To: product design
Subject: kick-off, multi-station home gym

Our dealers want a weight training machine for customers who train at home and have one room for it. It is a seated multi-station gym for one person at a time. It must offer an overhead pulldown, a seated chest press, leg extensions, a low row, and free pulling with two hand grips. We plan 1,000 a year.

**Room and delivery**
- Stands under a 2,400 mm ceiling, on 2,200 x 1,500 mm of floor when idle.
- Two people carry it in and build it. No frame or weight over 35 kg.

**Use**
- At least 80 kg at the pulldown, in steps of 5 kg or less.
- Travel: pulldown 800 mm, press grips 500 mm, leg extension 90 degrees, both hand grips drawn out together 750 mm each.
- The hand grips start from at least five heights. Both sides change together, with one hand on the lock.
- Seat height adjusts by at least 100 mm without tools. Users weigh up to 120 kg.

**Strength and life**
- Someone will shove the press to its end with no weight selected. Allow 700 N at the grips.
- 30,000 strokes at the heaviest setting on every station, without a crack.
- Indoors, including unheated garages; sweat on everything that is touched.
- ISO 20957, home class.

**Must fit**
- Leg rollers interchange with the foam rollers our spares department sells: 102 mm diameter, 203 mm long, for 25.4 mm bars.
- Hand grips and bars attach with ordinary snap links, so customers can use the accessories they own.

**Cost**
- 1,500 euros ex works, weights included. This is the figure that decides whether dealers take it.

Processes and suppliers are open. Please come back with a layout, the load cases, and a verdict on each point above.

# The design

**What has to be lifted, and by how many stacks**

Five exercises at 80 kg each could have a stack apiece, or at least two. Every extra stack is another 80 kg of machined iron with its own rods and guard, and 1,500 euros won't carry that. So all stations pull one stack through one network of cables, and only the stack can give.

I take 17 cast iron plates, 20.5 mm thick. A plate is about 693 cm³, so 693 x 7.2 g = 5.0 kg. With the top plate and selector rod the stack comes to 17 x 5 + 7 = 92 kg, where 15 plates would leave only 2 kg for light castings. I design the cables for 1,000 N. Fifteen plates of 25.4 mm would save two castings, each faced, drilled and bushed, but they weigh 6.2 kg and miss the 5 kg step. The thinner plate keeps 7.5 mm of iron above its 13 mm pin groove. The plates stand 17 x 20.5 = 349 mm high.

**Joining the stations**

The main cable runs from the selector rod over the top frame, down round two floating pulley holders, between the press and the front upright, and ends in a ball at the nose above the user. The leg cable pulls one floating holder down, the hand-grip cable the other. An idle holder rests with its rubber pad under a stop and an idle cable end jams on its ball, so neither needs a clutch.

The holders hang on the centreline, 138 and 393 mm behind the origin. A 340 mm plate between the uprights would cover both places. The stack therefore stands 170 mm to one side, and the 1.2 m wide rear leg looks after the balance; tipping under a sideways pull is still to be worked out.

A pulley that turns the cable right round carries 2 x 1,000 = 2,000 N. A 6202 bearing is good for 3.75 kN static. The 5 mm jacketed rope breaks near 9 kN. There are 24 pulleys a machine, so 24,000 a year, which pays for moulds: glass-filled nylon round the bearing, 110 mm where there is room.

**The press and its end stop**

A curved support hangs from the top frame on two ball bearings. The press arm pivots at its lower end and locks to a sector with six holes, which sets the start. The grips are about 1,070 mm from the upper pivot, so a 40 degree swing moves them 1,070 x 0.70 = 750 mm. The stop comes there because two cable strands would meet soon after.

The stop sits 100 mm from the pivot. The 700 N shove becomes 700 x 1,070 / 100 = 7.5 kN, on a polyurethane buffer rated at 12 kN. The buffer is carried by a 30 x 20 mm S355 bar between the cheeks, at about 105 MPa beside its stud hole. The support tube has a 4 mm wall because it strikes the buffer directly.

In the arm, 700 N at 710 mm gives 500 N m. At the 66 mm radius of the locking pin that is 7.5 kN, so the pin is 14 mm thick, at 49 MPa in shear. Only one of the arm's two posts carries the pin, so that post takes the whole moment: 500 N m / 9,900 mm³ = 50 MPa in the plain tube, but several times that at its weld on the bow. The 30,000 strokes decide this joint. Bow and posts are 40 x 80 x 3 mm in S355, and the leg lever uses the same tube, so one cap fits all.

**Two arms that move as one**

The hand grips hang from two arms that swing on 35 mm stub axles behind the back pad. Two locks would break the one-hand rule. A pair of gears would need a 210 mm pitch diameter each, and any play in the teeth would show more than fivefold at the grips. Two crossed 6 mm cables on drums do the job, and nuts take out their slack. Each grip feels half of the load, so one cable carries 500 N x 570 mm / 87 mm = 3.3 kN against 23 kN breaking. One 12 mm pin in a seven-hole disc holds both arms. The bar that joins the two axle housings sees about 1,100 N m, so it is solid 50 x 30 mm S355, near 150 MPa. Torsion springs take part of the arms' weight.

**Legs, seat and back**

The leg lever pivots on the front horn, on two 6201 bearings. Its force reverses in each stroke and twists the yoke, so that is bent from 6 mm plate and welded all round. All rollers sit on 25.4 mm bars. For the low row, the leg cable is unclipped from the lever and takes a handle, and the feet go on a plate pushed into a side socket.

The seat post is 50 mm square tube in a 60 mm socket with a nylon liner, with seven holes at 20 mm. A gas strut lifts the freed seat. The back pad slides by 140 mm and tilts to three angles.

**Frame and processes**

The main tube is flat-oval, 50 x 100 x 2.5 mm, S235. To keep loads under 35 kg the frame splits into base, rear leg, two uprights and top frame, joined with M10 bolts. The bolts pass through welded sleeves, so they can't crush the tube.

At 1,000 a year I want few dies. Tubes are sawn, bent and drilled in jigs. Lugs, cheeks and sectors are laser cut from a few thicknesses, forks are built from pairs of flat lugs, and frames are MIG welded and powder coated. That asks for stock sections, large bend radii and room for the torch. The clamp flange is used eight times a machine, so it earns a press tool. Plates are sand cast with draft, then faced so that the pin grooves keep their pitch. Bearings, bolts, cables, buffers, locking pins, strut and liners are bought.

**Building it in the customer's room**

Base and rear leg first, then the front upright. Guide rods go into the base beam, risers and rubber rings slide over them, and the plates are threaded on one at a time, then the top plate. The rod collars are slipped on before the top frame comes down. The rear upright follows, then the floating holders, hold-down, cable arms, back rest, press, seat and leg lever. The ball ends screw onto 8 mm studs, so the main, leg and hand-grip cables can be threaded through the frame and replaced later. Shrouds, foot plate, bar and grips come last; the inner shroud slides in from the rear and is screwed to the other two. Slack comes out at the cable bolt, the leg cable's anchor and the return pulley.

**Check against the brief**

- Ceiling 2,400 mm: met, 2,100 mm at the cheeks.
- Floor 2,200 x 1,500 mm: met, 1,900 x 1,250 mm idle.
- 35 kg pieces: met by estimate. The base has 2.3 m of main tube at 4.9 kg/m = 11 kg and about as much again in plates, beam and sockets; to be weighed.
- Building by two people: to be tried on the first machine.
- 80 kg at the pulldown: met, about 92 kg.
- 5 kg steps: not shown. 693 x 7.2 g = 4.99 kg leaves nothing for the casting's tolerance, so the plate's outline must shrink a little.
- Pulldown 800 mm: met; the stack can rise 1,210 mm, one to one.
- Press 500 mm: met, 750 mm with the arm hanging in line, and over 650 mm in every start hole.
- Leg extension 90 degrees: met, 110 degrees in use.
- Low row: not shown. The cable leaves the horn forwards, but the foot plate stands behind that pulley and faces the side, so its socket must move into line.
- Hand grips 750 mm together: met, 900 mm, with the float dropping 450 mm.
- Five grip heights, one lock: met, seven.
- Seat 100 mm: met, 120 mm.
- 120 kg user: missed so far. I design for 1,350 N, which puts 17 MPa of shear in the 10 mm seat pin; the welded seat frame needs a load test. That is 1.15 times his weight; the trade asks about 2.5 times, so the seat must be worked out and tested for 120 x 9.81 x 2.5 = 2,940 N. The 10 mm bridge comes first, because it carries the load 80 mm sideways to the post.
- 700 N shove: buffer and bar hold by the sums above; the full stop is to be tested.
- 30,000 strokes: to be tested. The weld of the long post is the weakest.
- Garage and sweat: to be tested. Frames are powder coated and most fittings plated. The pivot shafts and arm springs would rust if they were only blackened, so the press, arm and lever shafts are chromed and the springs zinc-flake coated. The stub axles and tilt axle are only painted; their running faces must be plated.
- ISO 20957: missed as long as the cable arms can fall and the seat isn't worked out for 2,940 N; the rest is to be tested. The front and rear shrouds leave a slot open for the weight pin, and most of the stack's inner side. A child could reach the moving plates there, so a third shroud closes the inner side, clear of the floating holders, from 120 to 1,600 mm. No plate passes that in a 900 mm pull, which lifts the top one to 631 + 900 = 1,531 mm. Just above the shroud, the bolt of a main cable pulley ends 4 mm from the plates' path and leaves no room for it. At full rise the top plate does pass, at 631 + 1,210 = 1,841 mm, so that pulley must move and the shroud grow. The pin needs its slot, about 90 mm wide, so the test must judge whether that may stay open.
- Rollers and snap links: met; 102 x 203 mm on 25.4 mm bars, and grips and bar hang on 6 x 56 mm snap links.
- 1,500 euros: not costed; a priced parts list must settle it before release. One stack, stock tube and shared pulleys serve it; two more plates to machine and a third shroud do not.

Three weak spots remain. The three 90 mm pulleys bend the cable at 16 times its diameter and the nose pulley at 15, against 20 elsewhere, so the cables are wear parts, and a test must set when they are replaced. The leg extension starts light, because the cable's lever is about 105 mm at rest and about 380 mm at mid-stroke; a cam on the lever must even that out. And the springs don't lift the cable arms by themselves; the user steadies them while changing height. If he lets go they fall, so a damper must slow both; its size has to be worked out.

**Falling arms and a light seat**

The model that follows has neither the damper nor a seat for 2,940 N yet. Both hold up its release.

design.py (build123d, millimetres) builds the pieces and their assembly, and ends with product, the parts list, where each made piece names the folder of its shop programs. Its other words: bodies: what moves as one, the first standing still; joins: how the copies of a body hold; joints: a tree, each at 0 in the pose drawn; stops: copies that meet at the end of a range; couples: gears, screws, belts and cables; springs: their two ends; cables: drawn only; order: each copy with the way it comes from, and how far; show: about six seconds of the product at work; carries: the load of its use; yearly: how many are made in a year; spec: the ratings, loads, sizes and flows of such a product. Part 1 of 4:

FILE: design.py
"""Multi-station home gym with one weight stack. The seat faces -x; the stack stands on the -y side."""
from collections import defaultdict
from math import acos, asin, atan, atan2, copysign, degrees, hypot, radians, sin, sqrt, tan

from build123d import *


X, Y, Z = Vector(1, 0, 0), Vector(0, 1, 0), Vector(0, 0, 1)
ACROSS, ALONG, FLIP = Rot(90, 0, 0), Rot(0, 90, 0), Rot(180, 0, 0)  # turn +z to -y, to +x, to -z
LOW = (Align.CENTER, Align.CENTER, Align.MIN)
SIDES = (-1, 1)


def side(x, z, lean=0, y=0):
    """A place in the side view, its z leaning to the rear."""
    return Pos(x, y, z) * Rot(0, lean, 0)


def seen(place, origin):
    """Where a place lies in the side view of another."""
    spot = (origin.inverse() * place).position
    return spot.X, spot.Z


class Tube:
    """A tube that starts at its origin along z. Moves: a straight length, or (angle toward x, radius[, turn before it])."""

    def __init__(self, section, place, *moves, mitres=(0, 0)):
        self.section, self.place, self.moves, self.mitres = section, place, moves, mitres
        self.spans = [radians(abs(m[0])) * m[1] if isinstance(m, tuple) else m for m in moves]
        self.length = sum(self.spans)
        self.end = self.on(self.length)

    def at(self, s):
        """The cross-section s along the tube, in the tube's own coordinates."""
        here = Location()
        for move, span in zip(self.moves, self.spans):
            if s <= 0:
                break
            run, s = min(s, span), s - min(s, span)
            if isinstance(move, tuple):
                centre = Pos(copysign(move[1], move[0]), 0, 0)
                here = here * Rot(0, 0, sum(move[2:])) * centre * Rot(0, move[0] * run / span, 0) * centre.inverse()
            else:
                here = here * Pos(0, 0, run)
        return here * Pos(0, 0, s)

    def on(self, s):
        return self.place * self.at(s)

    def face(self, s, way):
        """The flat on the +x or -x side, its z pointing away from the tube."""
        return self.on(s) * Rot(0, 90 * way, 0) * Pos(0, 0, self.section[0] / 2)

    def own(self, place):
        return self.place.inverse() * place


def between(section, line, *faces):
    """A straight tube on the z axis of line, mitred to two faces."""
    planes = [Plane(line.inverse() * face) for face in faces]
    start, end = (p.origin.dot(p.z_dir) / p.z_dir.Z for p in planes)
    return Tube(section, line * Pos(0, 0, start), end - start, mitres=[degrees(atan(-p.z_dir.X / p.z_dir.Z)) for p in planes])


def through(section, place, corners, radius):
    """A round tube bent at two corners."""
    legs = [Vector(b) - Vector(a) for a, b in zip(corners, corners[1:])]
    first, second = legs[0].get_angle(legs[1]), legs[1].get_angle(legs[2])
    a, b = (radius * tan(radians(angle / 2)) for angle in (first, second))
    normals = legs[0].cross(legs[1]), legs[1].cross(legs[2])
    turn = copysign(normals[0].get_angle(normals[1]), normals[0].cross(normals[1]).dot(legs[1]))
    start = Plane(corners[0], x_dir=normals[0].cross(legs[0]), z_dir=legs[0]).location
    return Tube(section, place * start, legs[0].length - a, (first, radius), legs[1].length - a - b, (second, radius, turn), legs[2].length - b)


def outline(section, grow=0):
    """The outside of a round, flat-oval or square section."""
    depth, width, radius = section[0] + 2 * grow, section[1] + 2 * grow, max(section[3] + grow, 0.5)
    with BuildSketch() as sketch:
        if depth == width == 2 * radius:
            Circle(radius)
        elif min(depth, width) <= 2 * radius + 1e-6:
            SlotOverall(max(depth, width), min(depth, width), rotation=90 * (width > depth))
        else:
            RectangleRounded(depth, width, radius)
    return sketch.sketch


# Milled cuts: (place, outline, floor). The cutter comes down z; the metal that stays lies toward +y.
def slot(tube, s, length, way=1, floor=-60):
    return tube.at(s) * Rot(0, 90 * way, 0), outline((length, SLOT, 0, SLOT / 2)), floor


def cope(tube, mate, section, way, grow=0):
    """The end that wraps another tube; way: the side of the mate that it comes from."""
    return tube.own(mate) * Rot(0, 0, -90 * way), Rot(0, 0, 90) * outline(section, grow), -60


def trim(tube, face, length, depth, turn=0):
    """The end that stands on a flat face."""
    return tube.own(face) * Rot(0, 0, turn) * ACROSS, Pos(0, -depth / 2) * outline((length, depth, 0, 11)), -60


# ---- Sizes ----
# Sections: depth, width, wall, corner radius. Walls
MAIN, OVAL, OVAL_UP, SLIM = (50, 100, 2.5, 25), (40, 80, 3, 20), (80, 40, 2, 20), (70, 30, 2.5, 15)
SQUARE, BEAM, FLAT = (50, 50, 2, 4), (30, 60, 2, 4), (25, 50, 2, 4)
BAR, STOUT_BAR, GRIP, SLEEVE = (25.4, 25.4, 2, 12.7), (25.4, 25.4, 4, 12.7), (34, 34, 4.3, 17), (32, 32, 3, 16)
M8, M10, SPACER, STOUT_SLEEVE, SLOT = 9, 11, 16, 20, 26  # clearance holes, spacers and crush sleeves, pulley slots
SLEEVE_HOLE, SPACER_HOLE, STOUT_HOLE, PLATE_T, STOUT_T, THICK_T = SPACER + 0.2, SPACER + 0.5, STOUT_SLEEVE + 0.2, 4, 6, 10
BUSH_FIT = 0.06  # bushes are this much over their H7 seats; their bores are given as pressed in
PIP, PIP_AT = 8, 12  # holes that the slide liners snap into
FLOOR_T, FLANGE_T, FLANGE_L, FLANGE_PITCH = 6, 3, 170, 130
FLANGE_HOLES = (-FLANGE_PITCH / 2, FLANGE_PITCH / 2)
FLANGE_WRAP, FLANGE_CORNER, BEAD_W, BEAD_H = 55, 6, 4, 1.2  # degrees round the tube; three pressed beads make a pocket for each bolt head
BEADS = [bead for k, x in zip(SIDES, FLANGE_HOLES) for bead in ((x, -17.5, 22, 0), (x, 17.5, 22, 0), (x - 20 * k, 0, 30, 90))]  # x, y, length, angle
PULLEY, SMALL_PULLEY, PULLEY_W, RACE_W, CABLE = 110, 90, 20, 11, 5
FORK_IN, FORK_T, FORK_W, FORK_H, TALL_FORK_H = 25, 3, 38, 62, 84  # welded round a gauge; the lugs spring to the bearing
FORK_OUT = FORK_IN + 2 * FORK_T
PIN, PIN_HOLE, PIN_STROKE, BOSS, BOSS_L = 10, 11, 12, 25, 64
ARM_POP_PIN, PRESS_POP_PIN = (12, 20, 28, 80), (14, 22, 32, 54)  # pin, thread, boss and its length; each of these two carries nearly 8 kN
POP_PINS = {"Pop pin": (PIN, 16, BOSS, BOSS_L), "Long pop pin": ARM_POP_PIN, "Stout pop pin": PRESS_POP_PIN}
ROLLER, ROLLER_L, ROLLER_WASHER = 102, 203, 3
LUG_H, EYE_T, EYE_L = 20, 5, 45  # cable lugs, and the swage eye that is bolted to one
TAKE_UP, ANCHOR_STEPS, FORK_STEPS, BOLT_TAKE_UP = 15, 4, 2, 40  # slack: 60 out of the leg cable, 60 out of the arm cable, 40 out of the main one

# Base
FLOOR = Pos(0, 0, FLOOR_T)
HORN = Tube(MAIN, side(-734, -14, -40), 125, (26.5, 1380))
HORN_PULLEY, HORN_ARCH, HORN_BUMPER, HORN_PIVOT = 216, 373, 408, 741
HORN_CUTS = [trim(HORN, side(-750, FLOOR_T), 130, 60, 90), slot(HORN, HORN_PULLEY - 15, 160)]
ARCH = Tube(MAIN, side(-947, 285, 91), (16, 2080), 160, (8, 500), 232)
ARCH_SADDLE, ARCH_LUGS, RAIL_Z = 661, 980, FLOOR_T + MAIN[0] / 2
KNEE = ARCH.end * Pos(0, 0, (ARCH.end.position.Z - RAIL_Z) / sin(radians(25))) * Rot(0, -12.5, 0)  # mitre of arch and rear tube
ARCH_CUTS = [cope(ARCH, HORN.on(HORN_ARCH), MAIN, 1, 0.625), trim(ARCH, KNEE * Rot(0, 180, 0), 130, 30, 90),
             slot(ARCH, 885, 90, -1, 0), slot(ARCH, 805, 90, 1, 0)]
LEG_X, LEG_Z, LEG_R, LEG_ANGLE, LEG_MIDDLE = 590, 57, 1250, 21, 304
LEG_HALF = Tube(MAIN, Pos(LEG_X, 0, LEG_Z) * ACROSS, LEG_MIDDLE / 2, (LEG_ANGLE, LEG_R))
REAR_LEG = Tube(MAIN, LEG_HALF.end * FLIP, (LEG_ANGLE, LEG_R), LEG_MIDDLE, (LEG_ANGLE, LEG_R))
FLANGE_DROP = 3  # of the rear flange under its bolts, so that it covers the tube
LEG_FACE = side(LEG_X - MAIN[0] / 2 - PLATE_T, LEG_Z, 90)
REAR_TUBE = between(MAIN, side(0, RAIL_Z, 90), KNEE, LEG_FACE)
FLOOR_TUBE = between(OVAL_UP, side(0, FLOOR_T + 40, 90), HORN.face(50, 1), side(20, 0, 90))
FLOOR_TUBE_CUTS = [trim(FLOOR_TUBE, ARCH.face(940, 1), 240, 100)]
FOOT_X, FOOT_ANGLE = -196, 20
FOOT_LINES = [Pos(FOOT_X, 0, FLOOR_T + 40) * Rot(0, 0, k * (90 + FOOT_ANGLE)) * ALONG * Rot(0, 0, 90 * k) for k in SIDES]
FOOT_SOCKETS = [between((45, 45, 2, 4), line, Pos(0, 20 * k, 0) * ACROSS, line * Pos(0, 0, 110)) for k, line in zip(SIDES, FOOT_LINES)]
FOOT_PLATE = Pos(FOOT_X, 0, 0) * Rot(0, 0, -FOOT_ANGLE) * Pos(0, -316, 0) * Rot(67, 0, 0)
FOOT_STEM = between((40, 40, 2, 3), FOOT_LINES[0] * Rot(0, 0, 90), FOOT_LINES[0] * Pos(0, 0, 35), FOOT_PLATE)
TREAD, TREAD_AT, RUBBER_T = (95, 140), (118, 88), 3

# Uprights and top frame
FRONT = Tube(MAIN, side(-298, 182, 26), (-7, 2150), 360, (-10, 1250), (-14.8, 3600))
FRONT_HOLD_DOWN, FRONT_ARMS, FRONT_BADGE, FRONT_STOP, FRONT_PULLEYS, FRONT_BOLTS = 344, 517, 1117, 1396, (1597, 1428), (1677, 1748)
FRONT_CUTS = [cope(FRONT, ARCH.on(ARCH_SADDLE), MAIN, -1, FLANGE_T), slot(FRONT, sum(FRONT_PULLEYS) / 2, 305, -1)]
BADGE_HOLES = [(-18, 0), (18, 0)]
STOP_ARM = Tube(SLIM, FRONT.on(FRONT_STOP) * Pos(8, 34, 0) * ALONG, 186)
STOP_ARM_CUTS = [cope(STOP_ARM, FRONT.on(FRONT_STOP), MAIN, 1)]
FOOT_TOP = Pos(0, 0, LEG_Z + MAIN[1] / 2 + PLATE_T)
REAR = between(MAIN, side(LEG_X, FOOT_TOP.position.Z, -2.5), FOOT_TOP, side(513, 1868, -2.5))
REAR_PULLEYS, REAR_TOP = 420, 1656
TOP = Tube(MAIN, side(-295, 2012, 96), (24, 2050))
TOP_CUTS = [cope(TOP, REAR.on(REAR_TOP), MAIN, -1, FLANGE_T), slot(TOP, 198, 120, 1, 0)]
TOP_TIE_AT, TOP_FORK, TOP_HOLE = 587, 628, 776
PRESS, CHEEK_T = side(-221, 1943), 5  # the press pivot; the cheeks are drawn about it
CHEEK_IN = MAIN[1] + 0.4  # room for the coat of upright and cheeks
NOSE_ROD, NOSE, HOOK_SCREW, CHEEK_PULLEY, STOP_SCREWS = (-278, 147), (-233, 96), (-249, 76), (113, -22), [(149, -108), (183, -108)]
HOOK, HOOK_T, HOOK_JOG, STOP_X, BUMPER_L = PRESS * side(*NOSE, 22), 4, 16, 127, 25
PRESS_STOP = Tube((25, MAIN[1], 0, 0.5), PRESS * side(STOP_X, STOP_SCREWS[0][1], 90), 68)

# Weight stack
STACK, ROD, ROD_PITCH, STACK_L = Pos(272, -170, 0), 19, 132, 372
ROD_X = (-ROD_PITCH / 2, ROD_PITCH / 2)
BEAM_Z, END_HOLE = (RAIL_Z, 1891), 41
STACK_BEAMS = [Tube(SQUARE, STACK * Pos(-STACK_L / 2, 0, z) * ALONG * Rot(0, 0, turn), STACK_L) for z, turn in zip(BEAM_Z, (180, 0))]
PLATES, PLATE_L, PITCH, FACING, PINNED, STACK_Z, RING_H, RISER_T = 17, 340, 20.5, 1.5, 2, 208, 25, 4  # 5 kg a plate
STACK_TOP, RISER_L = STACK_Z + PLATES * PITCH, STACK_Z - RING_H - RAIL_Z - 25 - 2 * RISER_T
SELECTOR, SELECTOR_UP, TOWER_H, SCREW_UP = 25, 86, 74, 12.7  # the cross screw's head stays inside the top plate
TOP_SCREW = Pos(0, -41, SCREW_UP) * ACROSS
SELECTOR_PITCH, BOLT_IN, JAM_NUT = PITCH + 2 * 0.04, 18, 10.8  # a plate with its two films of paint; the cable bolt's least hold
PIN_GROOVE = (14, 13)  # across the underside of each plate: wide, deep
ROD_BUSH, BUSH_FLANGE, BUSH_SINK, COLLAR_HOLE = 25, 32, 2.2, 26
BASE_TIES = [Tube(SQUARE, STACK * Pos(x, 25, RAIL_Z) * Rot(-90, 0, 0), 112) for x in (-120, 120)]
TOP_TIE = Tube(SQUARE, STACK * Pos(0, 25, BEAM_Z[1]) * Rot(-90, 0, 0), 116)
SHROUD_T, SHROUD_Z, SHROUD_H, SHROUD_WING = 1.5, 12, 1912, 61
INNER_Z, INNER_H, INNER_X, INNER_SCREWS, RIVET_HEAD = 120, 1480, 172, (200, 900, 1500), 0.8  # the inner shroud, screwed to the other two

# Floating pulleys and the pulleys between them
HOLDER_PITCH, HOLDER_TOP, PAD_T = 134, 59, 4
HOLDERS = {"leg float": side(138, 1455), "arm float": side(393, 1580)}
HOLDER_UP = HOLDER_TOP + PLATE_T + PAD_T
FLOAT_BAR = HOLDERS["arm float"] * Pos(0, 0, -FORK_H - THICK_T)  # carries two loops of the arm cable
PITCH_R = PULLEY / 2 - CABLE  # of the cable on a pulley
TURN_FORK = Pos(407.5, -39.5, 1930 - FORK_H) * Rot(0, 0, 45)
TURN_POST = between(SQUARE, side(405, 0), TOP.face(721, -1), TURN_FORK * Pos(0, 0, -STOUT_T))
DROP_POST = Tube(SQUARE, Pos(322, -75, 1742), 148)
STOP_POST = between(SQUARE, HOLDERS["arm float"], HOLDERS["arm float"] * Pos(0, 0, HOLDER_UP + STOUT_T), TOP.face(733, 1) * Pos(0, 0, 0.2))
BASE_PULLEY = side(5, 159)

# Press
ARM, HUB, HUB_L, ARM_HUB_L, SUPPORT_R = side(-297, 1590, 10), 50, 96, 100, 820
CHORD = PRESS.position - ARM.position
SUPPORT_ANGLE, SUPPORT_CUT = 2 * degrees(asin(CHORD.length / 2 / SUPPORT_R)), 16
SUPPORT_LINE = Tube(OVAL, Pos(ARM.position) * Rot(0, CHORD.get_angle(Z) - SUPPORT_ANGLE / 2, 0), (SUPPORT_ANGLE, SUPPORT_R))
SUPPORT = Tube((40, 80, 4, 20), SUPPORT_LINE.on(SUPPORT_CUT), (SUPPORT_ANGLE - 2 * degrees(SUPPORT_CUT / SUPPORT_R), SUPPORT_R))  # its thick wall takes the buffer
SUPPORT_CUTS = [slot(SUPPORT, 150, 230, 1, 0)]
FIN_PULLEYS, FIN_STOP = [(13, -137), (-12, -256)], STOP_X - BUMPER_L - STOUT_T
PRESS_SWING = 40  # 750 at the grips; a buffer between the cheeks ends the stroke before two strands can meet
SWING_STOP = PRESS * Rot(0, PRESS_SWING, 0) * PRESS.inverse() * SUPPORT.face(SUPPORT.length - 84, -1) * Pos(0, 0, BUMPER_L)  # 100 from the pivot
SWING_ROD = Tube((30, 20, 0, 0.5), SWING_STOP * Pos(0, CHEEK_IN / 2, 10) * ACROSS, CHEEK_IN)
INDEX_R, INDEX_STEP, INDEX_HOLES = 66, 18, range(-3, 3)
BOW_DROP, POST_Y, POST_UP, POST_SLEEVE = 70, 73, (42, 108), 36
BOW_HALF = Tube(OVAL, ARM * Pos(0, 0, -BOW_DROP) * Rot(0, 0, 90) * ALONG, 201, (48, 170), (42, 630), 180)
BOW = Tube(OVAL, BOW_HALF.end * FLIP, 180, (42, 630), (48, 170), 402, (48, 170), (42, 630), 180)
POSTS = [Tube((80, 40, OVAL[2], 20), ARM * Pos(0, k * POST_Y, 8 - BOW_DROP), BOW_DROP - 8 + up) for k, up in zip(SIDES, POST_UP)]
POST_CUTS = [cope(POSTS[0], BOW.on(BOW.length / 2 + POST_Y), OVAL, -1)]
HANDLE_CORNERS = [(19, 528, -705), (-98, 306, -586), (-48, 325, -824), (-73, 495, -754)]
HANDLES = [through(BAR, ARM, [(x, k * y, z) for x, y, z in HANDLE_CORNERS], 38) for k in SIDES]
HANDLE_ROOT, HANDLE_IN = (ARM.inverse() * BOW_HALF.end).position.Y + OVAL[0] / 2 - OVAL[2] - 1.4, 78  # a handle passes the bow's near wall and is cut to fit the far one
HANDLE_CUTS = [(tube.own(ARM * Pos(6, k * (HANDLE_ROOT + 16), HANDLE_CORNERS[0][2])), outline((52, 32, 0, 16)), -35) for k, tube in zip(SIDES, HANDLES)]
SHAFT_L, SHAFT_SEAT = 196, 2  # the arm shaft, and the depth of the seats for its two set screws
COLLAR_IN = 13  # of a handle in its end collar

# Cable arms
ANGLE_T, ANGLE_IN, CROSS_X, SPRING_ROOM = 12, 51, 9, 31
ARMS = FRONT.on(FRONT_ARMS) * Pos(-MAIN[0] / 2 - ANGLE_T, 0, -7) * Rot(0, -4, 0) * Pos(CROSS_X, 0, 7)
ARM_Y, SPLAY, ARM_TAIL, ARM_L = 105, 8.5, 26, 373
AXLE, AXLE_HEAD, HOUSING, HOUSING_L, ARM_GAP = 35, 12, 50, 64, 2.2
ARM_PIVOTS = [ARMS * Pos(0, k * ARM_Y, 0) * Rot(-k * SPLAY, 0, 0) for k in SIDES]
CABLE_ARMS = [Tube((80, 40, 3, 20), pivot * Pos(ARM_GAP + 40, 0, -ARM_TAIL), ARM_TAIL + ARM_L) for pivot in ARM_PIVOTS]
ARM_PULLEY = Pos(19, 0, ARM_TAIL + 34)
CABLE_ARM_CUTS = [slot(CABLE_ARMS[0], ARM_TAIL + 32, 108, 1, 15),
                  (CABLE_ARMS[0].at(ARM_TAIL) * Rot(0, -90, 0), outline((2 * AXLE + 1, 70, 0, 11)), 40 - AXLE_HEAD)]  # for the axle's head
CROSS_TUBE = Tube((50, 30, 0, 4), ARMS * Pos(-SPRING_ROOM - 15, ARM_Y - 16, 0) * ACROSS * Rot(0, 0, 90), 2 * (ARM_Y - 16))  # solid
CROSS_BEVEL = 6  # for the welds to the housings
CROSS_COPES = [CROSS_TUBE.own(pivot * Pos(-SPRING_ROOM - 15, 0, 0) * Rot(0, 90 * k, 0)) * Pos(0, 0, 15) for pivot in ARM_PIVOTS for k in SIDES]
CROSS_BLOCK = between((40, 70, 0, 0.5), ARMS * Pos(0, 10, 0) * Rot(0, -90, 0), FRONT.face(FRONT_ARMS, -1) * Pos(0, 0, ANGLE_T), ARMS * side(-SPRING_ROOM, 0, -90))
WIRE, COIL_R, COIL_PITCH, COILS, SPRING_BEND, SPRING_PRELOAD = 4.5, 30, 4.7, 5, 9, 10  # torsion springs: 10 N m at the lowest setting
SPRING_HOOKS = [((OVAL_UP[1] + WIRE) / 2, 50, 0, 24), (-37, -(CROSS_TUBE.section[0] + WIRE) / 2, SPLAY, 16)]  # on the arm, under the cross tube: outward, up, lean, length
DISC, DISC_T, DISC_SLOT, ARM_STEP, ARM_STEPS = 200, 6, 28, 20, 6
DISC_X = ARM_GAP + 60 + sqrt(20**2 - (DISC_SLOT / 2) ** 2)
ARM_PIN = ARMS * Pos(DISC_X - 2, -ANGLE_IN - ANGLE_T - ARM_POP_PIN[2] / 2, 69) * Rot(0, -90, 0)
PIN_SPOT = (ARM_PIVOTS[0].inverse() * ARM_PIN).position
PIN_R, PIN_ANGLE = hypot(PIN_SPOT.Y, PIN_SPOT.Z), degrees(atan2(PIN_SPOT.Z, PIN_SPOT.Y))
PEG, PEG_L, PEG_R = 12, 13, 66  # meets the pin's boss at the last hole
PEG_LEAD = degrees(acos((PEG_R**2 + PIN_R**2 - ((PEG + ARM_POP_PIN[2]) / 2 + 0.1) ** 2) / (2 * PEG_R * PIN_R)))
PEG_AT = Rot(0, 0, PIN_ANGLE - ARM_STEP * ARM_STEPS - PEG_LEAD) * Pos(PEG_R, 0, 0)
DRUM_R, DRUM_W, DRUM_ENDS, LINK_ROPE, STUD_L, LINK_LUG_L = 82.5, 25, (105, 365), 6, 40, 28  # the link cables end in the drum's gap
BUTTON_CURL, STUD_CURL = (40, 26), (85, 26)  # the strip bridges the disc's slot; each end curls in on the disc, is welded to its tip, and lays its cable in line with the lug
DRUM = Tube((3, DRUM_W, 0, 0.5), Location(), 5, BUTTON_CURL, (DRUM_ENDS[1] - DRUM_ENDS[0], DRUM_R), STUD_CURL, 12)
ROPE_LIFT = (DRUM.section[0] + LINK_ROPE) / 2
COVER_BACK, COVER_DEEP, COVER_FLAT, COVER_T, COVER_SCREW, COVER_UP = 69, 30, 87, 3, 52, 7
SWIVEL, SWIVEL_L, SWIVEL_PULLEY, GUARD, GROOVE = 42, 62, (-PITCH_R, 135), (-78, 203), 44
SWIVEL_LIFT, SPIGOT_FOOT, SPIGOT_STEP, SPIGOT_L, SWIVEL_SEAT = 3, 28, 52, 61, 36.99  # a 6805 bearing on the foot and a 6904 on the step

# Leg lever
LEG_PIVOT = HORN.on(HORN_PIVOT)
LEVER = Tube(OVAL, side(-1020, 212, -25), (7, 3400))
LEVER_BOLT, LEVER_BAR, YOKE, YOKE_IN, EYE = 102, LEVER.on(33) * Pos(-36.1, 0, 0), LEVER.face(375, 1) * Pos(0, 0, 0.1), 107, 40
YOKE_W, YOKE_BEND = EYE + 10, 10
HANGER = LEVER.on(LEVER_BOLT)

LEVER_SLEEVE, SEAT_SLEEVE, HANGER_IN, SHOULDER = 96, 64, OVAL[1] + 1, 1.5

# Seat
PAD_SKIN, BOARD_T, PAD_EDGE = 1, 15, 26
SEAT, SEAT_BOLTS = side(-594, 373, 10), (-150, 180)
SEAT_PLAN, SEAT_CREST = [(-248, 0), (-238, 98), (20, 143), (240, 126), (244, 0)], [(-260, 65), (260, 65)]
SEAT_BAR, POST_LINE = side(-927, 508, -10), side(-579.5, FLOOR_T, -10, 80)
KNEE_POST = Tube(BEAM, SEAT_BAR * Pos(0, 0, -125), 118)
SEAT_BEAM = between(BEAM, SEAT * Pos(0, 0, -BEAM[0] / 2) * ALONG, KNEE_POST.face(0, 1), SEAT * Pos(215, 0, 0) * ALONG)
BRIDGE = SEAT * Pos(-40, 0, -BEAM[0] - THICK_T)
SOCKET = between((60, 60, 2, 4), POST_LINE, FLOOR, POST_LINE * Pos(0, 0, 300))
SEAT_POST = between(SQUARE, POST_LINE, POST_LINE * Pos(0, 0, 45), BRIDGE)
SEAT_PIN, SEAT_STEP, SEAT_STEPS, STRUT_EYES = 265, 20, 6, (25, 322)
SEAT_HANDLE_X, HANDLE_PITCH = 122, 64

SEAT_HANDLES = [Tube(BAR, SEAT * Pos(SEAT_HANDLE_X, k * (BEAM[1] / 2 + THICK_T), -BEAM[0] / 2) * Rot(0, 186, 0) * Rot(-90 * k, 0, 0), 144, (74, 50), 195) for k in SIDES]

# Back rest and hold-down
BACK, BACK_BOLTS = side(-224, 835, 13) * Rot(0, -90, 0), (-110, 110)
BACK_PLAN = [(-240, 0), (-236, 88), (-10, 142), (232, 92), (245, 0)]
BACK_CREST = [(-260, 69), (-30, 66), (20, 59), (260, 60)]
TILT_TUBE = Tube(FLAT, BACK * Pos(-140, 0, -FLAT[0] / 2) * ALONG, 280)
TILT, SLIDE_Y = BACK * Pos(-34, 0, -FLAT[0] - 6) * ALONG, 70
SLIDE = Tube(SLIM, Pos(0, SLIDE_Y, 0) * Pos(TILT.position) * ALONG, 380)
SOCKET_AT, TILT_PIN_AT = 84, 65  # along the slide
SLIDE_SOCKET = Tube(OVAL_UP, SLIDE.on(SOCKET_AT), 130)
SLIDE_PIN, SLIDE_STEP, SLIDE_STEPS, TILT_STEP, TILT_STEPS = 135, 20, 7, 12, 2
SLIDE_STOP = SOCKET_AT + SLIDE_SOCKET.length + 3 + 4 + SLIDE_STEP * SLIDE_STEPS
TILT_PIN = SLIDE.on(TILT_PIN_AT) * Pos(-SLIM[0] / 2, 26 - SLIDE_Y, 0) * Rot(-90, 0, 0)  # its boss lies half in the slide, and is welded all round to both walls
HOLD_HALF = Tube(BAR, FRONT.face(FRONT_HOLD_DOWN, -1) * Pos(10, 0, FLANGE_T + BAR[3]) * Rot(0, -76, 0) * ACROSS, 95, (34, 50), 245)
HOLD_DOWN = Tube(BAR, HOLD_HALF.end * FLIP, 245, (34, 50), 190, (34, 50), 245)

# Pulldown bar and strap handles
LAT, LAT_EYE, LINK_L, LINK_R = side(-554, 1997), 28, 50, 11
BAR_SLEEVE, BAR_SLEEVE_L, BAR_BUSH, BAR_COLLAR_L = 36, 34, 30, 14
LAT_HALF = Tube(STOUT_BAR, LAT * ACROSS * Rot(0, 0, -90), 177, (31, 790))
LAT_BAR = Tube(STOUT_BAR, LAT_HALF.end * FLIP, (31, 790), 354, (31, 790))


# ---- Features that many pieces share ----
def stock(tube, *cuts):
    """The sawn or bent tube, with its milled cuts."""
    wall = outline(tube.section) - outline(tube.section, -tube.section[2]) if tube.section[2] else outline(tube.section)
    if any(tube.mitres):
        extrude(Pos(0, 0, -60) * wall, tube.length + 120, dir=Z)
        for s, mitre, keep in zip((0, tube.length), tube.mitres, (Keep.TOP, Keep.BOTTOM)):
            split(bisect_by=Plane(Pos(0, 0, s) * Rot(0, -mitre, 0)), keep=keep)
    else:
        s, path = 0, []
        for move, span in zip(tube.moves, tube.spans):
            a, b, c = (tube.at(s + span * f).position for f in (0, 0.5, 1))
            path.append(Edge.make_three_point_arc(a, b, c) if isinstance(move, tuple) else Edge.make_line(a, c))
            s += span
        sweep(wall, Wire(path))
    for place, shape, floor in cuts:
        extrude(place * Pos(0, 0, floor) * shape, 80 - floor, dir=Plane(place).z_dir, mode=Mode.SUBTRACT)


def drill(d, *places, length=130):
    """Holes along the z of each place, half of their length to each side."""
    with Locations(*places):
        Cylinder(d / 2, length, mode=Mode.SUBTRACT)


def holes(d, *spots):
    with Locations(*spots):
        Circle(d / 2, mode=Mode.SUBTRACT)


def fold(legs, inside, t, radius):
    """A U that stands on z = 0, its two legs with the given outline."""
    with BuildSketch() as profile:
        RectangleRounded(inside + 2 * t, 600, radius + t, align=(Align.CENTER, Align.MIN))
        with Locations((0, t)):
            RectangleRounded(inside, 600, radius, align=(Align.CENTER, Align.MIN), mode=Mode.SUBTRACT)
    extrude(Plane.YZ * profile.sketch, 200, both=True)
    extrude(Plane.XZ * legs, inside, both=True, mode=Mode.INTERSECT)


def angle(foot, leg, t, inside, length):
    """A bent L along x: its foot lies on z = 0 toward -y, and the back of its leg is y = 0."""
    with BuildPart() as piece:
        with BuildSketch(Plane.YZ):
            with BuildLine():
                FilletPolyline((-foot, 0), (0, 0), (0, leg), radius=inside + t)
                offset(amount=t, side=Side.LEFT)
            make_face()
        extrude(amount=length / 2, both=True)
    return piece.part


def tapped(d, depth, *mouths):
    """Blind threads, each down the z of its mouth; the tap drill goes 6 further."""
    drill(d, *mouths, length=2 * depth)
    drill({8: 6.8, 10: 8.5, 12: 10.2}[d], *mouths, length=2 * (depth + 6))


def plain(tube):
    with BuildPart() as piece:
        stock(tube)
    return piece.part


def ring(outside, bore, length):
    with BuildPart() as piece:
        with BuildSketch():
            Circle(outside / 2)
            if bore:
                holes(bore, (0, 0))
        extrude(amount=length)
    return piece.part


def turned(*profile):
    """A round piece from its (radius, z) corners."""
    with BuildPart() as piece:
        with BuildSketch(Plane.XZ):
            with BuildLine():
                Polyline(*profile, close=True)
            make_face()
        revolve(axis=Axis.Z)
    return piece.part


def plate(length, width, t, radius, hole=0, spots=((0, 0),)):
    with BuildPart() as piece:
        with BuildSketch():
            RectangleRounded(length, width, radius)
            if hole:
                holes(hole, *spots)
        extrude(amount=t)
    return piece.part


# ---- Base ----
def make_front_floor_plate():
    with BuildPart() as piece:
        with BuildSketch() as sketch:
            with BuildLine():
                ThreePointArc((-225, 0), (-90, -78), (135, -98))
                ThreePointArc((135, -98), (155, 10), (135, 122))
                ThreePointArc((135, 122), (-90, 92), (-225, 0))
            make_face()
            fillet(sketch.vertices(), 25)
        extrude(amount=FLOOR_T)
    return piece.part


def make_rear_floor_plate():
    return lens(350, 116, 25, FLOOR_T)


def lens(length, width, radius, t, *spots):
    with BuildPart() as piece:
        with BuildSketch() as sketch:
            with BuildLine():
                for k in SIDES:
                    ThreePointArc((-length / 2, 0), (0, k * width / 2), (length / 2, 0))
            make_face()
            fillet(sketch.vertices(), radius)
            if spots:
                holes(4.5, *spots)
        extrude(amount=t)
    return piece.part


def make_horn():
    with BuildPart() as piece:
        stock(HORN, *HORN_CUTS)
        drill(SPACER_HOLE, HORN.at(HORN_PULLEY) * ACROSS)
        drill(18.2, HORN.at(HORN_PIVOT) * ACROSS)
        drill(M10, HORN.own(HORN.face(HORN_BUMPER, -1)), length=20)
    return piece.part


def make_arch():
    with BuildPart() as piece:
        stock(ARCH, *ARCH_CUTS)
        drill(STOUT_HOLE, *[ARCH.at(ARCH_SADDLE + s) * ALONG for s in FLANGE_HOLES])
    return piece.part


def make_floor_tube():
    with BuildPart() as piece:
        stock(FLOOR_TUBE, *FLOOR_TUBE_CUTS)
    return piece.part


def make_rear_tube():
    return plain(REAR_TUBE)


def make_rear_flange():
    return plate(96 + 2 * FLANGE_DROP, FLANGE_L, PLATE_T, 8, M10, [(-FLANGE_DROP, y) for y in FLANGE_HOLES])


def make_foot_socket():
    return plain(FOOT_SOCKETS[0])


def make_seat_socket():
    with BuildPart() as piece:
        stock(SOCKET)
        drill(M10, Pos(0, 0, STRUT_EYES[0]) * ALONG)
        drill(PIN_HOLE, Pos(0, 30, SEAT_PIN) * ACROSS, length=20)
        drill(PIP, Pos(0, 0, SOCKET.length - PIP_AT) * ACROSS)
    return piece.part


def make_stack_beam():
    with BuildPart() as piece:
        stock(STACK_BEAMS[0])
        drill(ROD + 0.3, *[Pos(25, 0, STACK_L / 2 + x) * ALONG for x in ROD_X], length=20)
    return piece.part


def make_beam_end():
    """Closes a stack beam; its tapped hole takes a shroud screw."""
    with BuildPart() as piece:
        with BuildSketch():
            with Locations((0, -25)):
                RectangleRounded(50, 50 + END_HOLE, 4, align=(Align.CENTER, Align.MIN))
            holes(10, (0, END_HOLE))
        extrude(amount=THICK_T)
    return piece.part


def make_base_tie():
    with BuildPart() as piece:
        stock(BASE_TIES[0])
        drill(MAIN[0], BASE_TIES[0].own(Pos(BASE_TIES[0].place.position.X, -25, RAIL_Z) * ALONG))
    return piece.part


def make_base_lug():
    """One side of the base pulley's fork; its foot follows the slope of the arch."""
    foot = [seen(ARCH.face(ARCH_LUGS + s, -1), BASE_PULLEY) for s in (-21, 21)]
    with BuildPart() as piece:
        with BuildSketch():
            with BuildLine():
                Polyline((-FORK_W / 2, 0), *foot, (FORK_W / 2, 0))
                ThreePointArc((FORK_W / 2, 0), (0, FORK_W / 2), (-FORK_W / 2, 0))
            make_face()
            holes(M10, (0, 0))
        extrude(amount=FORK_T)
    return piece.part


def lug(width, height, t, steps=0):
    """With further holes under the first, if it takes up slack."""
    with BuildPart() as piece:
        with BuildSketch():
            Rectangle(width, height, align=(Align.CENTER, Align.MIN))
            with Locations((0, height)):
                Circle(width / 2)
            holes(M10, *[(0, height - TAKE_UP * k) for k in range(steps + 1)])
        extrude(amount=t)
    return piece.part


def make_cable_lug():
    return lug(26, LUG_H, PLATE_T)


def make_lug_pad():
    """Spreads the lug's pull over the flat of the lever."""
    return plate(50, 40, PLATE_T, 4)


def make_anchor_lug():
    return lug(FORK_W, LUG_H + TAKE_UP * ANCHOR_STEPS, PLATE_T, ANCHOR_STEPS)


def make_take_up_lug():
    return lug(FORK_W, FORK_H + TAKE_UP * FORK_STEPS, FORK_T, FORK_STEPS)


def sleeve(length, outside=SPACER):
    """Welded across a tube, so that a bolt clamps through solid metal."""
    return ring(outside, M10, length)


def make_short_sleeve():
    return sleeve(MAIN[0], STOUT_SLEEVE)


def make_beam_sleeve():
    return sleeve(BEAM[1])


def make_long_sleeve():
    return sleeve(MAIN[1])


def make_bumper_pad():
    return plate(40, 46, THICK_T, 4, 10)


def make_pivot_sleeve():
    return ring(18, 12.1, YOKE_IN - 2 * SHOULDER)


def pin_boss(pin, thread, boss, length):
    r = thread / 2  # pitch 1.5, for the pop pin
    return turned((r, length), (r, length - 18), (r - 0.75, length - 18), (r - 0.75, 0), (boss / 2, 0), (boss / 2, length))


def make_pin_boss():
    return pin_boss(*POP_PINS["Pop pin"])


def make_long_pin_boss():
    return pin_boss(*ARM_POP_PIN)


def make_stout_pin_boss():
    return pin_boss(*PRESS_POP_PIN)


def make_beam_foot():
    return plate(46, 46, FLOOR_T, 5)


def make_rear_leg():
    with BuildPart() as piece:
        stock(REAR_LEG)
        drill(STOUT_HOLE, *[REAR_LEG.at(REAR_LEG.length / 2 + s) * ALONG for s in FLANGE_HOLES])
        drill(M10, *[REAR_LEG.at(REAR_LEG.length / 2 + k * s) * ALONG for k in SIDES for s in (425, 565)])
    return piece.part


def make_foot_plate():
    with BuildPart() as piece:
        with BuildSketch() as sketch:
            with BuildLine():
                Polyline((-178, 0), (178, 0), (178, 185), (58, 185), (35, 78), (-35, 78), (-58, 185), (-178, 185), close=True)
            make_face()
            fillet(sketch.vertices().filter_by(lambda v: v.Y > 0), 30)
            fillet(sketch.vertices().filter_by(lambda v: v.Y < 1), 4)
        extrude(amount=STOUT_T)
    return piece.part


def make_foot_stem():
    return plain(FOOT_STEM)


def make_tread():
    return plate(*TREAD, RUBBER_T, 8)


# ---- Uprights and top frame ----
def make_flange():
    """Wraps the flat of a 50 x 100 tube."""
    wrap, r = Pos(0, -MAIN[0] / 2) * Rot(0, 0, 90), MAIN[3]
    with BuildPart() as piece:
        with BuildSketch(Plane.YZ):
            add(wrap * outline(MAIN, FLANGE_T))
            add(wrap * outline(MAIN), mode=Mode.SUBTRACT)
            reach = r + 35 * tan(radians(FLANGE_WRAP))
            Polygon((-r, -r), (r, -r), (reach, 35 - r), (-reach, 35 - r), align=None, mode=Mode.INTERSECT)
        extrude(amount=FLANGE_L / 2, both=True)
        fillet([e for e in piece.edges() if abs(e.length - FLANGE_T) < 0.01], FLANGE_CORNER)
        for z, mode in ((FLANGE_T, Mode.ADD), (0, Mode.SUBTRACT)):
            for x, y, length, turn in BEADS:
                with BuildSketch(Pos(x, y, z) * Rot(0, 0, turn)):
                    RectangleRounded(length + 2 * BEAD_H, BEAD_W + 2 * BEAD_H, 0.8 + BEAD_H)
                extrude(amount=BEAD_H, taper=45, mode=mode)
        drill(M10, *[Pos(x, 0, 0) for x in FLANGE_HOLES])
    return piece.part


def make_front_upright():
    with BuildPart() as piece:
        stock(FRONT, *FRONT_CUTS)
        drill(STOUT_HOLE, *[FRONT.at(middle + s) * ALONG for middle in (FRONT_HOLD_DOWN, FRONT_ARMS) for s in FLANGE_HOLES])
        drill(SLEEVE_HOLE, *[FRONT.at(s) * ACROSS for s in FRONT_BOLTS])
        drill(SPACER_HOLE, *[FRONT.at(s) * ACROSS for s in FRONT_PULLEYS])
    return piece.part


def make_badge():
    return lens(152, 66, 18, 2, *BADGE_HOLES)


def make_badge_mount():
    return plate(48, 24, STOUT_T, 4, 4, BADGE_HOLES)


def make_stop_arm():
    with BuildPart() as piece:
        stock(STOP_ARM, *STOP_ARM_CUTS)
    return piece.part


def make_stop_plate():
    return plate(54, 54, STOUT_T, 4)


def make_float_stop():
    return angle(46, 36, STOUT_T, STOUT_T, 54)


def make_slide_socket():
    with BuildPart() as piece:
        stock(SLIDE_SOCKET)
        drill(BOSS + 0.2, SLIDE_SOCKET.own(SLIDE.face(SLIDE_PIN, -1)), length=20)
        drill(PIP, *[Pos(0, 0, s) * ACROSS for s in (PIP_AT, SLIDE_SOCKET.length - PIP_AT)])
    return piece.part


def make_rear_upright():
    with BuildPart() as piece:
        stock(REAR)
        drill(STOUT_HOLE, *[REAR.at(middle + s) * ALONG for middle in (REAR_PULLEYS, REAR_TOP) for s in FLANGE_HOLES])
    return piece.part


def make_upright_foot():
    """An angle that lies on the rear leg and against its back."""
    with BuildPart() as piece:
        with BuildSketch(Plane.XZ):
            with BuildLine():
                FilletPolyline((-33, 0), (25, 0), (25, -95), radius=PLATE_T)
                offset(amount=PLATE_T, side=Side.LEFT)
            make_face()
        extrude(amount=FLANGE_L / 2, both=True)
        drill(M10, *[Pos(25, y, -MAIN[1] / 2) * ALONG for y in FLANGE_HOLES])
    return piece.part


def make_pulley_bar():
    return plain(Tube(FLAT, Location(), 136))


def make_pulley_lug():
    return lug(FORK_W, FORK_H, FORK_T)  # two lugs in place of a narrow bent fork


def make_tall_lug():
    return lug(FORK_W, TALL_FORK_H, FORK_T)


def make_top_tube():
    with BuildPart() as piece:
        stock(TOP, *TOP_CUTS)
        drill(40, TOP.at(TOP_HOLE) * ALONG)  # for the cable
    return piece.part


def make_cheek():
    with BuildPart() as piece:
        with BuildSketch() as sketch:
            with BuildLine():
                Polyline((-284, 157), (-289, 140), (-283, 118), (-291, 62), (218, -162), (456, -68), (449, -33))
                ThreePointArc((449, -33), (110, 106), (-284, 157))
            make_face()
            fillet(sketch.vertices().filter_by(lambda v: v.Y < 100), 22)
            fillet(sketch.vertices().filter_by(lambda v: v.Y > 100 and v.X < 0), 8)
            for corners in ([(-225, 60), (-72, -8), (-90, 54)], [(250, -36), (260, -114), (345, -64)]):
                with BuildSketch(mode=Mode.SUBTRACT) as window:
                    Polygon(*corners, align=None)
                    fillet(window.vertices(), 6)
            holes(26.2, (0, 0))
            holes(M10, NOSE, CHEEK_PULLEY, *STOP_SCREWS, *[seen(FRONT.on(s), PRESS) for s in FRONT_BOLTS])
            holes(M8, HOOK_SCREW)
            holes(10.2, NOSE_ROD)
        extrude(amount=CHEEK_T)
    return piece.part


def make_nose_rod():
    return ring(10, 0, CHEEK_IN + 2 * CHEEK_T)


def make_swing_rod():
    """A flat bar between the cheeks. Its buffer takes 7.5 kN when the press is pushed to its end with no weight pinned."""
    with BuildPart() as piece:
        stock(SWING_ROD)
        drill(10, SWING_ROD.own(SWING_STOP))
    return piece.part


def make_shaft_collar():
    with BuildPart() as piece:
        add(turned((10.02, -CHEEK_T - 0.8), (13, -CHEEK_T - 0.8), (13, 0), (16, 0), (16, 13), (15, 14), (10.02, 14)))
        drill(6, Pos(13, 0, 7) * ALONG, length=10)
    return piece.part


def make_top_beam():
    """The rods find its wide holes easily; their collars then centre them."""
    with BuildPart() as piece:
        stock(STACK_BEAMS[1])
        drill(28, Pos(0, 0, STACK_L / 2) * ALONG)
        drill(COLLAR_HOLE, *[Pos(25, 0, STACK_L / 2 + x) * ALONG for x in ROD_X], length=20)
    return piece.part


def make_top_tie():
    with BuildPart() as piece:
        stock(TOP_TIE)
        drill(MAIN[0] + 0.1, TOP_TIE.own(TOP.on(TOP_TIE_AT) * Pos(0, -25, 0)))
        drill(22, TOP_TIE.own(STACK * Pos(0, PULLEY - 10, BEAM_Z[1])))
    return piece.part


def make_turn_post():
    return plain(TURN_POST)


def make_turn_shelf():
    return plate(56, 92, STOUT_T, 4)


def make_drop_post():
    return plain(DROP_POST)


def make_stop_post():
    return plain(STOP_POST)


def make_press_stop():
    """A solid block between the cheeks. Its bumper takes 7 kN when another station lifts the whole stack."""
    with BuildPart() as piece:
        stock(PRESS_STOP)
        tapped(10, 22, Location())
        tapped(10, 16, *[Pos(0, k * MAIN[1] / 2, x - STOP_X) * ACROSS for k in SIDES for x, z in STOP_SCREWS])
    return piece.part

def hook(way):
    """Hangs from the nose bolt, steps out under the cheek, and cradles the pulldown bar."""
    with BuildPart() as piece:
        with BuildSketch(Plane.YZ):
            with BuildLine():
                FilletPolyline((20, 0), (-62, 0), (-78, way * HOOK_JOG), (-130, way * HOOK_JOG), radius=2 * HOOK_T)
                offset(amount=HOOK_T, side=Side.RIGHT)
            make_face()
        extrude(amount=120, both=True)
        with BuildSketch() as sketch:
            with BuildLine():
                ThreePointArc((-16, 0), (0, 16), (16, 0))
                Line((16, 0), (16, -85))
                ThreePointArc((16, -85), (-50, -121), (-112, -105))
                Line((-112, -105), (-106, -96))
                ThreePointArc((-106, -96), (-62, -108), (-16, -85))
                Line((-16, -85), (-16, 0))
            make_face()
            fillet(sketch.vertices().filter_by(lambda v: v.X < -70), 4)
            holes(M10, (0, 0))
            holes(M8, seen(PRESS * side(*HOOK_SCREW), HOOK))
        extrude(amount=40, both=True, mode=Mode.INTERSECT)
    return piece.part


def make_left_hook():
    return hook(1)


def make_right_hook():
    return hook(-1)


# ---- Weight stack ----
def make_guide_rod():
    return ring(ROD, 0, BEAM_Z[1] - FLOOR_T + 10)


def make_riser_tube():
    return ring(40, 36, RISER_L)


def make_riser_disc():
    return ring(64, ROD + 1, RISER_T)

def make_rubber_ring():
    return turned((ROD / 2 + 0.5, 0), (31.75, 0), (31.75, 3), (29, RING_H), (ROD / 2 + 0.5, RING_H))


def make_rod_collar():
    nose = COLLAR_HOLE / 2 - 0.2  # enters the top beam
    with BuildPart() as piece:
        add(turned((ROD / 2 + 0.1, 0), (17, 0), (19, 2), (19, 22), (nose, 22), (nose, 25), (11, 31), (ROD / 2 + 0.1, 31)))
        drill(8, Pos(15, 0, 11) * ALONG, length=16)
    return piece.part


def weight_casting():
    with BuildPart() as piece:
        with BuildSketch() as sketch:
            with BuildLine():
                for k in SIDES:
                    ThreePointArc((-PLATE_L / 2, k * 42), (0, k * 60), (PLATE_L / 2, k * 42))
                    Line((k * PLATE_L / 2, -42), (k * PLATE_L / 2, 42))
            make_face()
            fillet(sketch.vertices(), 12)
        extrude(amount=PITCH / 2 + FACING, both=True, taper=3)
        fillet([e for k in (0, -1) for e in piece.faces().sort_by(Axis.Z)[k].edges()], 6)
    return piece.part


def make_weight_plate():
    """Faced on both sides, so that the pin grooves of a stack keep the selector rod's pitch."""
    with BuildPart() as piece:
        add(weight_casting())
        with Locations((-0.4, 0)):  # the gate end is skimmed too
            Box(PLATE_L, PLATE_L, PITCH, mode=Mode.INTERSECT)
        drill(ROD_BUSH, *[Pos(x, 0, 0) for x in ROD_X])
        drill(BUSH_FLANGE, *[Pos(x, 0, PITCH / 2) for x in ROD_X], length=2 * BUSH_SINK)
        drill(SELECTOR + 2, Location())
        with Locations((0, 0, -PITCH / 2)):
            Box(PIN_GROOVE[0], PLATE_L, 2 * PIN_GROOVE[1], mode=Mode.SUBTRACT)
    return piece.part


def top_casting():
    with BuildPart() as piece:
        with BuildSketch():
            RectangleRounded(204, 84, 20)
        extrude(amount=30, taper=4)
        with BuildSketch(Plane.XY.offset(30)):
            with Locations(*[(x, 0) for x in ROD_X]):
                RectangleRounded(60, 66, 22)
        extrude(amount=TOWER_H - 30, taper=8)
        with Locations((0, 0, 30)):
            Cone(25, 22, 20, align=LOW)
        deck = max(piece.faces().filter_by_position(Axis.Z, 29.9, 30.1), key=lambda f: f.area)
        fillet([*piece.edges().group_by(Axis.Z)[-1], *[e for wire in deck.inner_wires() for e in wire.edges()]], 2.5)
    return piece.part


def make_top_plate():
    with BuildPart() as piece:
        add(top_casting())
        drill(ROD_BUSH, *[Pos(x, 0, 40) for x in ROD_X])
        drill(SELECTOR + 0.5, Pos(0, 0, 40))
        drill(PIN_HOLE, Pos(0, -30, SCREW_UP) * ACROSS, length=60)
        with Locations(TOP_SCREW * Pos(0, 0, -8)):
            Cone(3.2, 13.2, 10, align=LOW, mode=Mode.SUBTRACT)
    return piece.part


def make_selector_rod():
    with BuildPart() as piece:
        add(turned((0, -PLATES * PITCH - 26), (7, -PLATES * PITCH - 26), (SELECTOR / 2, -PLATES * PITCH - 11), (SELECTOR / 2, SELECTOR_UP), (0, SELECTOR_UP)))
        drill(PIN_HOLE, *[Pos(0, 0, PIN_GROOVE[1] / 2 - SELECTOR_PITCH * (k + 1)) * ACROSS for k in range(PLATES)])
        drill(10, Pos(0, 0, SCREW_UP) * ACROSS)
        tapped(12, BOLT_IN + BOLT_TAKE_UP, Pos(0, 0, SELECTOR_UP))
    return piece.part


def shroud(way):
    """Its web lies on the beam ends; the wide wing covers the stack up to the slot for the pin."""
    with BuildPart() as piece:
        with BuildSketch(Plane.YZ):
            with BuildLine():
                FilletPolyline((-way * SHROUD_WING, 38), (-way * SHROUD_WING, 0), (way * 64, 0), (way * 75, 153), radius=12)
                offset(amount=SHROUD_T, side=Side.RIGHT if way > 0 else Side.LEFT)
            make_face()
        extrude(amount=SHROUD_H + 50)
        with BuildSketch(Plane((0, way * 64, 0), x_dir=X, z_dir=(0, -153, way * 11))) as edge:
            with BuildLine():
                Polyline((0, -20), (SHROUD_H, -20), (SHROUD_H, 40), (SHROUD_H + 30, 150), (0, 150), close=True)
            make_face()
            fillet(edge.vertices().sort_by(Axis.X)[-1], 20)
        extrude(amount=150, both=True, mode=Mode.INTERSECT)
        drill(M10, *[Pos(z - SHROUD_Z, 0, 0) for z in (BEAM_Z[0] + END_HOLE, BEAM_Z[1])])
        drill(6, *[Pos(z - SHROUD_Z, -way * SHROUD_WING, STACK_L / 2 + THICK_T - INNER_X) * ACROSS for z in INNER_SCREWS], length=20)  # for the rivet nuts
    return piece.part


def make_front_shroud():
    return shroud(1)


def make_rear_shroud():
    return shroud(-1)


def make_inner_shroud():
    """Lies on the narrow wings of the other two; its middle stands clear of the plates."""
    with BuildPart() as piece:
        with BuildSketch(Plane.YZ):
            with BuildLine():
                FilletPolyline((-183, 0), (-160, 0), (-150, 8), (150, 8), (160, 0), (183, 0), radius=4)
                offset(amount=SHROUD_T, side=Side.LEFT)
            make_face()
        extrude(amount=INNER_H)
        drill(4.5, *[Pos(z - INNER_Z, k * INNER_X, 0) for k in SIDES for z in INNER_SCREWS], length=20)
    return piece.part


# ---- Pulleys and their holders ----
PULLEY_HUB = [(17.5, 0), (17.5, 5.5), (15.8, 5.5), (15.9, 7.5), (20.5, 7.5), (20.8, 1.75)]  # moulded round the outer ring of a 6202 bearing


def pulley_race():
    return Pos(0, 0, -RACE_W / 2) * ring(35, 20, RACE_W)


def pulley(d):
    r, w = d / 2, PULLEY_W / 2
    with BuildPart() as piece:
        with BuildSketch(Plane.XZ):
            with BuildLine():
                Polyline(*PULLEY_HUB, (r - 10.5, 1.75), (r - 1.5, w), (r, w), (r, w - 2.5), (r - 6, 2.6))
                ThreePointArc((r - 6, 2.6), (r - 7.1, 1.5), (r - 7.5, 0))
                Line((r - 7.5, 0), PULLEY_HUB[0])
            make_face()
            mirror(about=Plane.XZ)
        revolve(axis=Axis.Z)
    return piece.part


def make_pulley():
    return pulley(PULLEY)


def make_small_pulley():
    return pulley(SMALL_PULLEY)


def make_wide_pulley():
    r = PULLEY / 2
    with BuildPart() as piece:
        with BuildSketch(Plane.XZ):
            with BuildLine():
                Polyline(*PULLEY_HUB, (31, 1.75), (r - 3, 25), (r, 25), (r, 22.5), (36, 2.5), (35, 0), close=True)
            make_face()
            mirror(about=Plane.XZ)
        revolve(axis=Axis.Z)
        with BuildPart(mode=Mode.PRIVATE) as rib:
            with BuildSketch(Plane.XZ):
                Polygon((20.5, 1), (32, 1), (r - 3, 23), (20.5, 7), align=None)
            extrude(amount=2, both=True)
            with BuildSketch(Plane.YZ):
                Polygon((-1.3, 0), (1.3, 0), (0.8, 25), (-0.8, 25), align=None)
            extrude(amount=r, mode=Mode.INTERSECT)
        add([Rot(0, 0, 30 * k) * turn * rib.part for k in range(12) for turn in (Location(), FLIP)])
    return piece.part


def spacer(width):
    return ring(SPACER, M10, (width - FORK_IN) / 2)


def make_long_spacer():
    return spacer(MAIN[1])


def make_nose_spacer():
    return spacer(CHEEK_IN - 2 * HOOK_T)


def make_short_spacer():
    return spacer(OVAL_UP[1])


def make_holder_strap():
    with BuildPart() as piece:
        with BuildSketch():
            with Locations((0, -HOLDER_PITCH)):
                Rectangle(FORK_W, HOLDER_PITCH + HOLDER_TOP, align=(Align.CENTER, Align.MIN))
                Circle(FORK_W / 2)
            holes(M10, (0, 0), (0, -HOLDER_PITCH))
        extrude(amount=FORK_T)
    return piece.part


def make_float_strap():
    return plate(FORK_W, FORK_H + HOLDER_TOP, FORK_T, 1, M10, [(0, (FORK_H - HOLDER_TOP) / 2)])


def make_float_bar():
    return plate(FORK_W + 10, 2 * PITCH_R + FORK_OUT + 10, THICK_T, 4)


def make_holder_top():
    return plate(46, 36, PLATE_T, 4)


def make_holder_web():
    return plate(FORK_W, FORK_IN, PLATE_T, 1)


def make_holder_pad():
    return plate(40, 36, PAD_T, 4)


# ---- Press ----
def make_support_tube():
    with BuildPart() as piece:
        stock(SUPPORT, *SUPPORT_CUTS)
        drill(HUB, SUPPORT.own(ARM * ACROSS), SUPPORT.own(PRESS * ACROSS))
    return piece.part


def make_top_hub():
    """A seat for a 6004 bearing in each end; like all seats, they are finished after welding."""
    seat, half = 20.995, HUB_L / 2
    corners = [(18, half - 11), (seat, half - 11), (seat, half), (HUB / 2, half)]
    return turned(*corners, *[(r, -z) for r, z in reversed(corners)])


def make_bottom_hub():
    return ring(HUB, 32, ARM_HUB_L)  # for two flanged bushes


def make_fin_pad():
    return plate(46, 18, STOUT_T, 4)  # the cable passes between the two


def make_fin():
    root, top = [seen(SUPPORT.face(s, 1), PRESS) for s in (22, 160, 298)], STOP_SCREWS[0][1] + 18
    with BuildPart() as piece:
        with BuildSketch():
            with BuildLine():
                ThreePointArc(*root)
                Polyline(root[2], (FIN_STOP, top), (FIN_STOP, top - 50))
                ThreePointArc((FIN_STOP, top - 50), (62, -262), root[0])
            make_face()
            holes(M10, *FIN_PULLEYS)
        extrude(amount=FORK_T)
    return piece.part


def make_sector():
    with BuildPart() as piece:
        with BuildSketch() as sketch:
            with BuildLine():
                rim = CenterArc((0, 0), INDEX_R + 18, -4, 162)
                Polyline(rim @ 0, (0, 0), rim @ 1)
            make_face()
            fillet(sketch.vertices().filter_by(lambda v: abs(v.X) > 1), 8)
            holes(HUB, (0, 0))
            with PolarLocations(INDEX_R, len(INDEX_HOLES), 90 - INDEX_STEP * INDEX_HOLES[-1], INDEX_STEP * len(INDEX_HOLES)):
                Circle(PRESS_POP_PIN[0] / 2 + 0.25, mode=Mode.SUBTRACT)
        extrude(amount=THICK_T)
    return piece.part


def make_press_shaft():
    return ring(20, 0, 138)


def make_arm_shaft():
    with BuildPart() as piece:
        add(ring(BAR[0], 0, SHAFT_L))
        drill(8.5, *[Pos(BAR[3], 0, SHAFT_L / 2 + k * POST_Y) * ALONG for k in SIDES], length=2 * SHAFT_SEAT)
    return piece.part


def make_press_bow():
    with BuildPart() as piece:
        stock(BOW)
        drill(BAR[0] + 0.3, *[BOW.own(handle.on(HANDLE_IN)) for handle in HANDLES], length=50)
    return piece.part
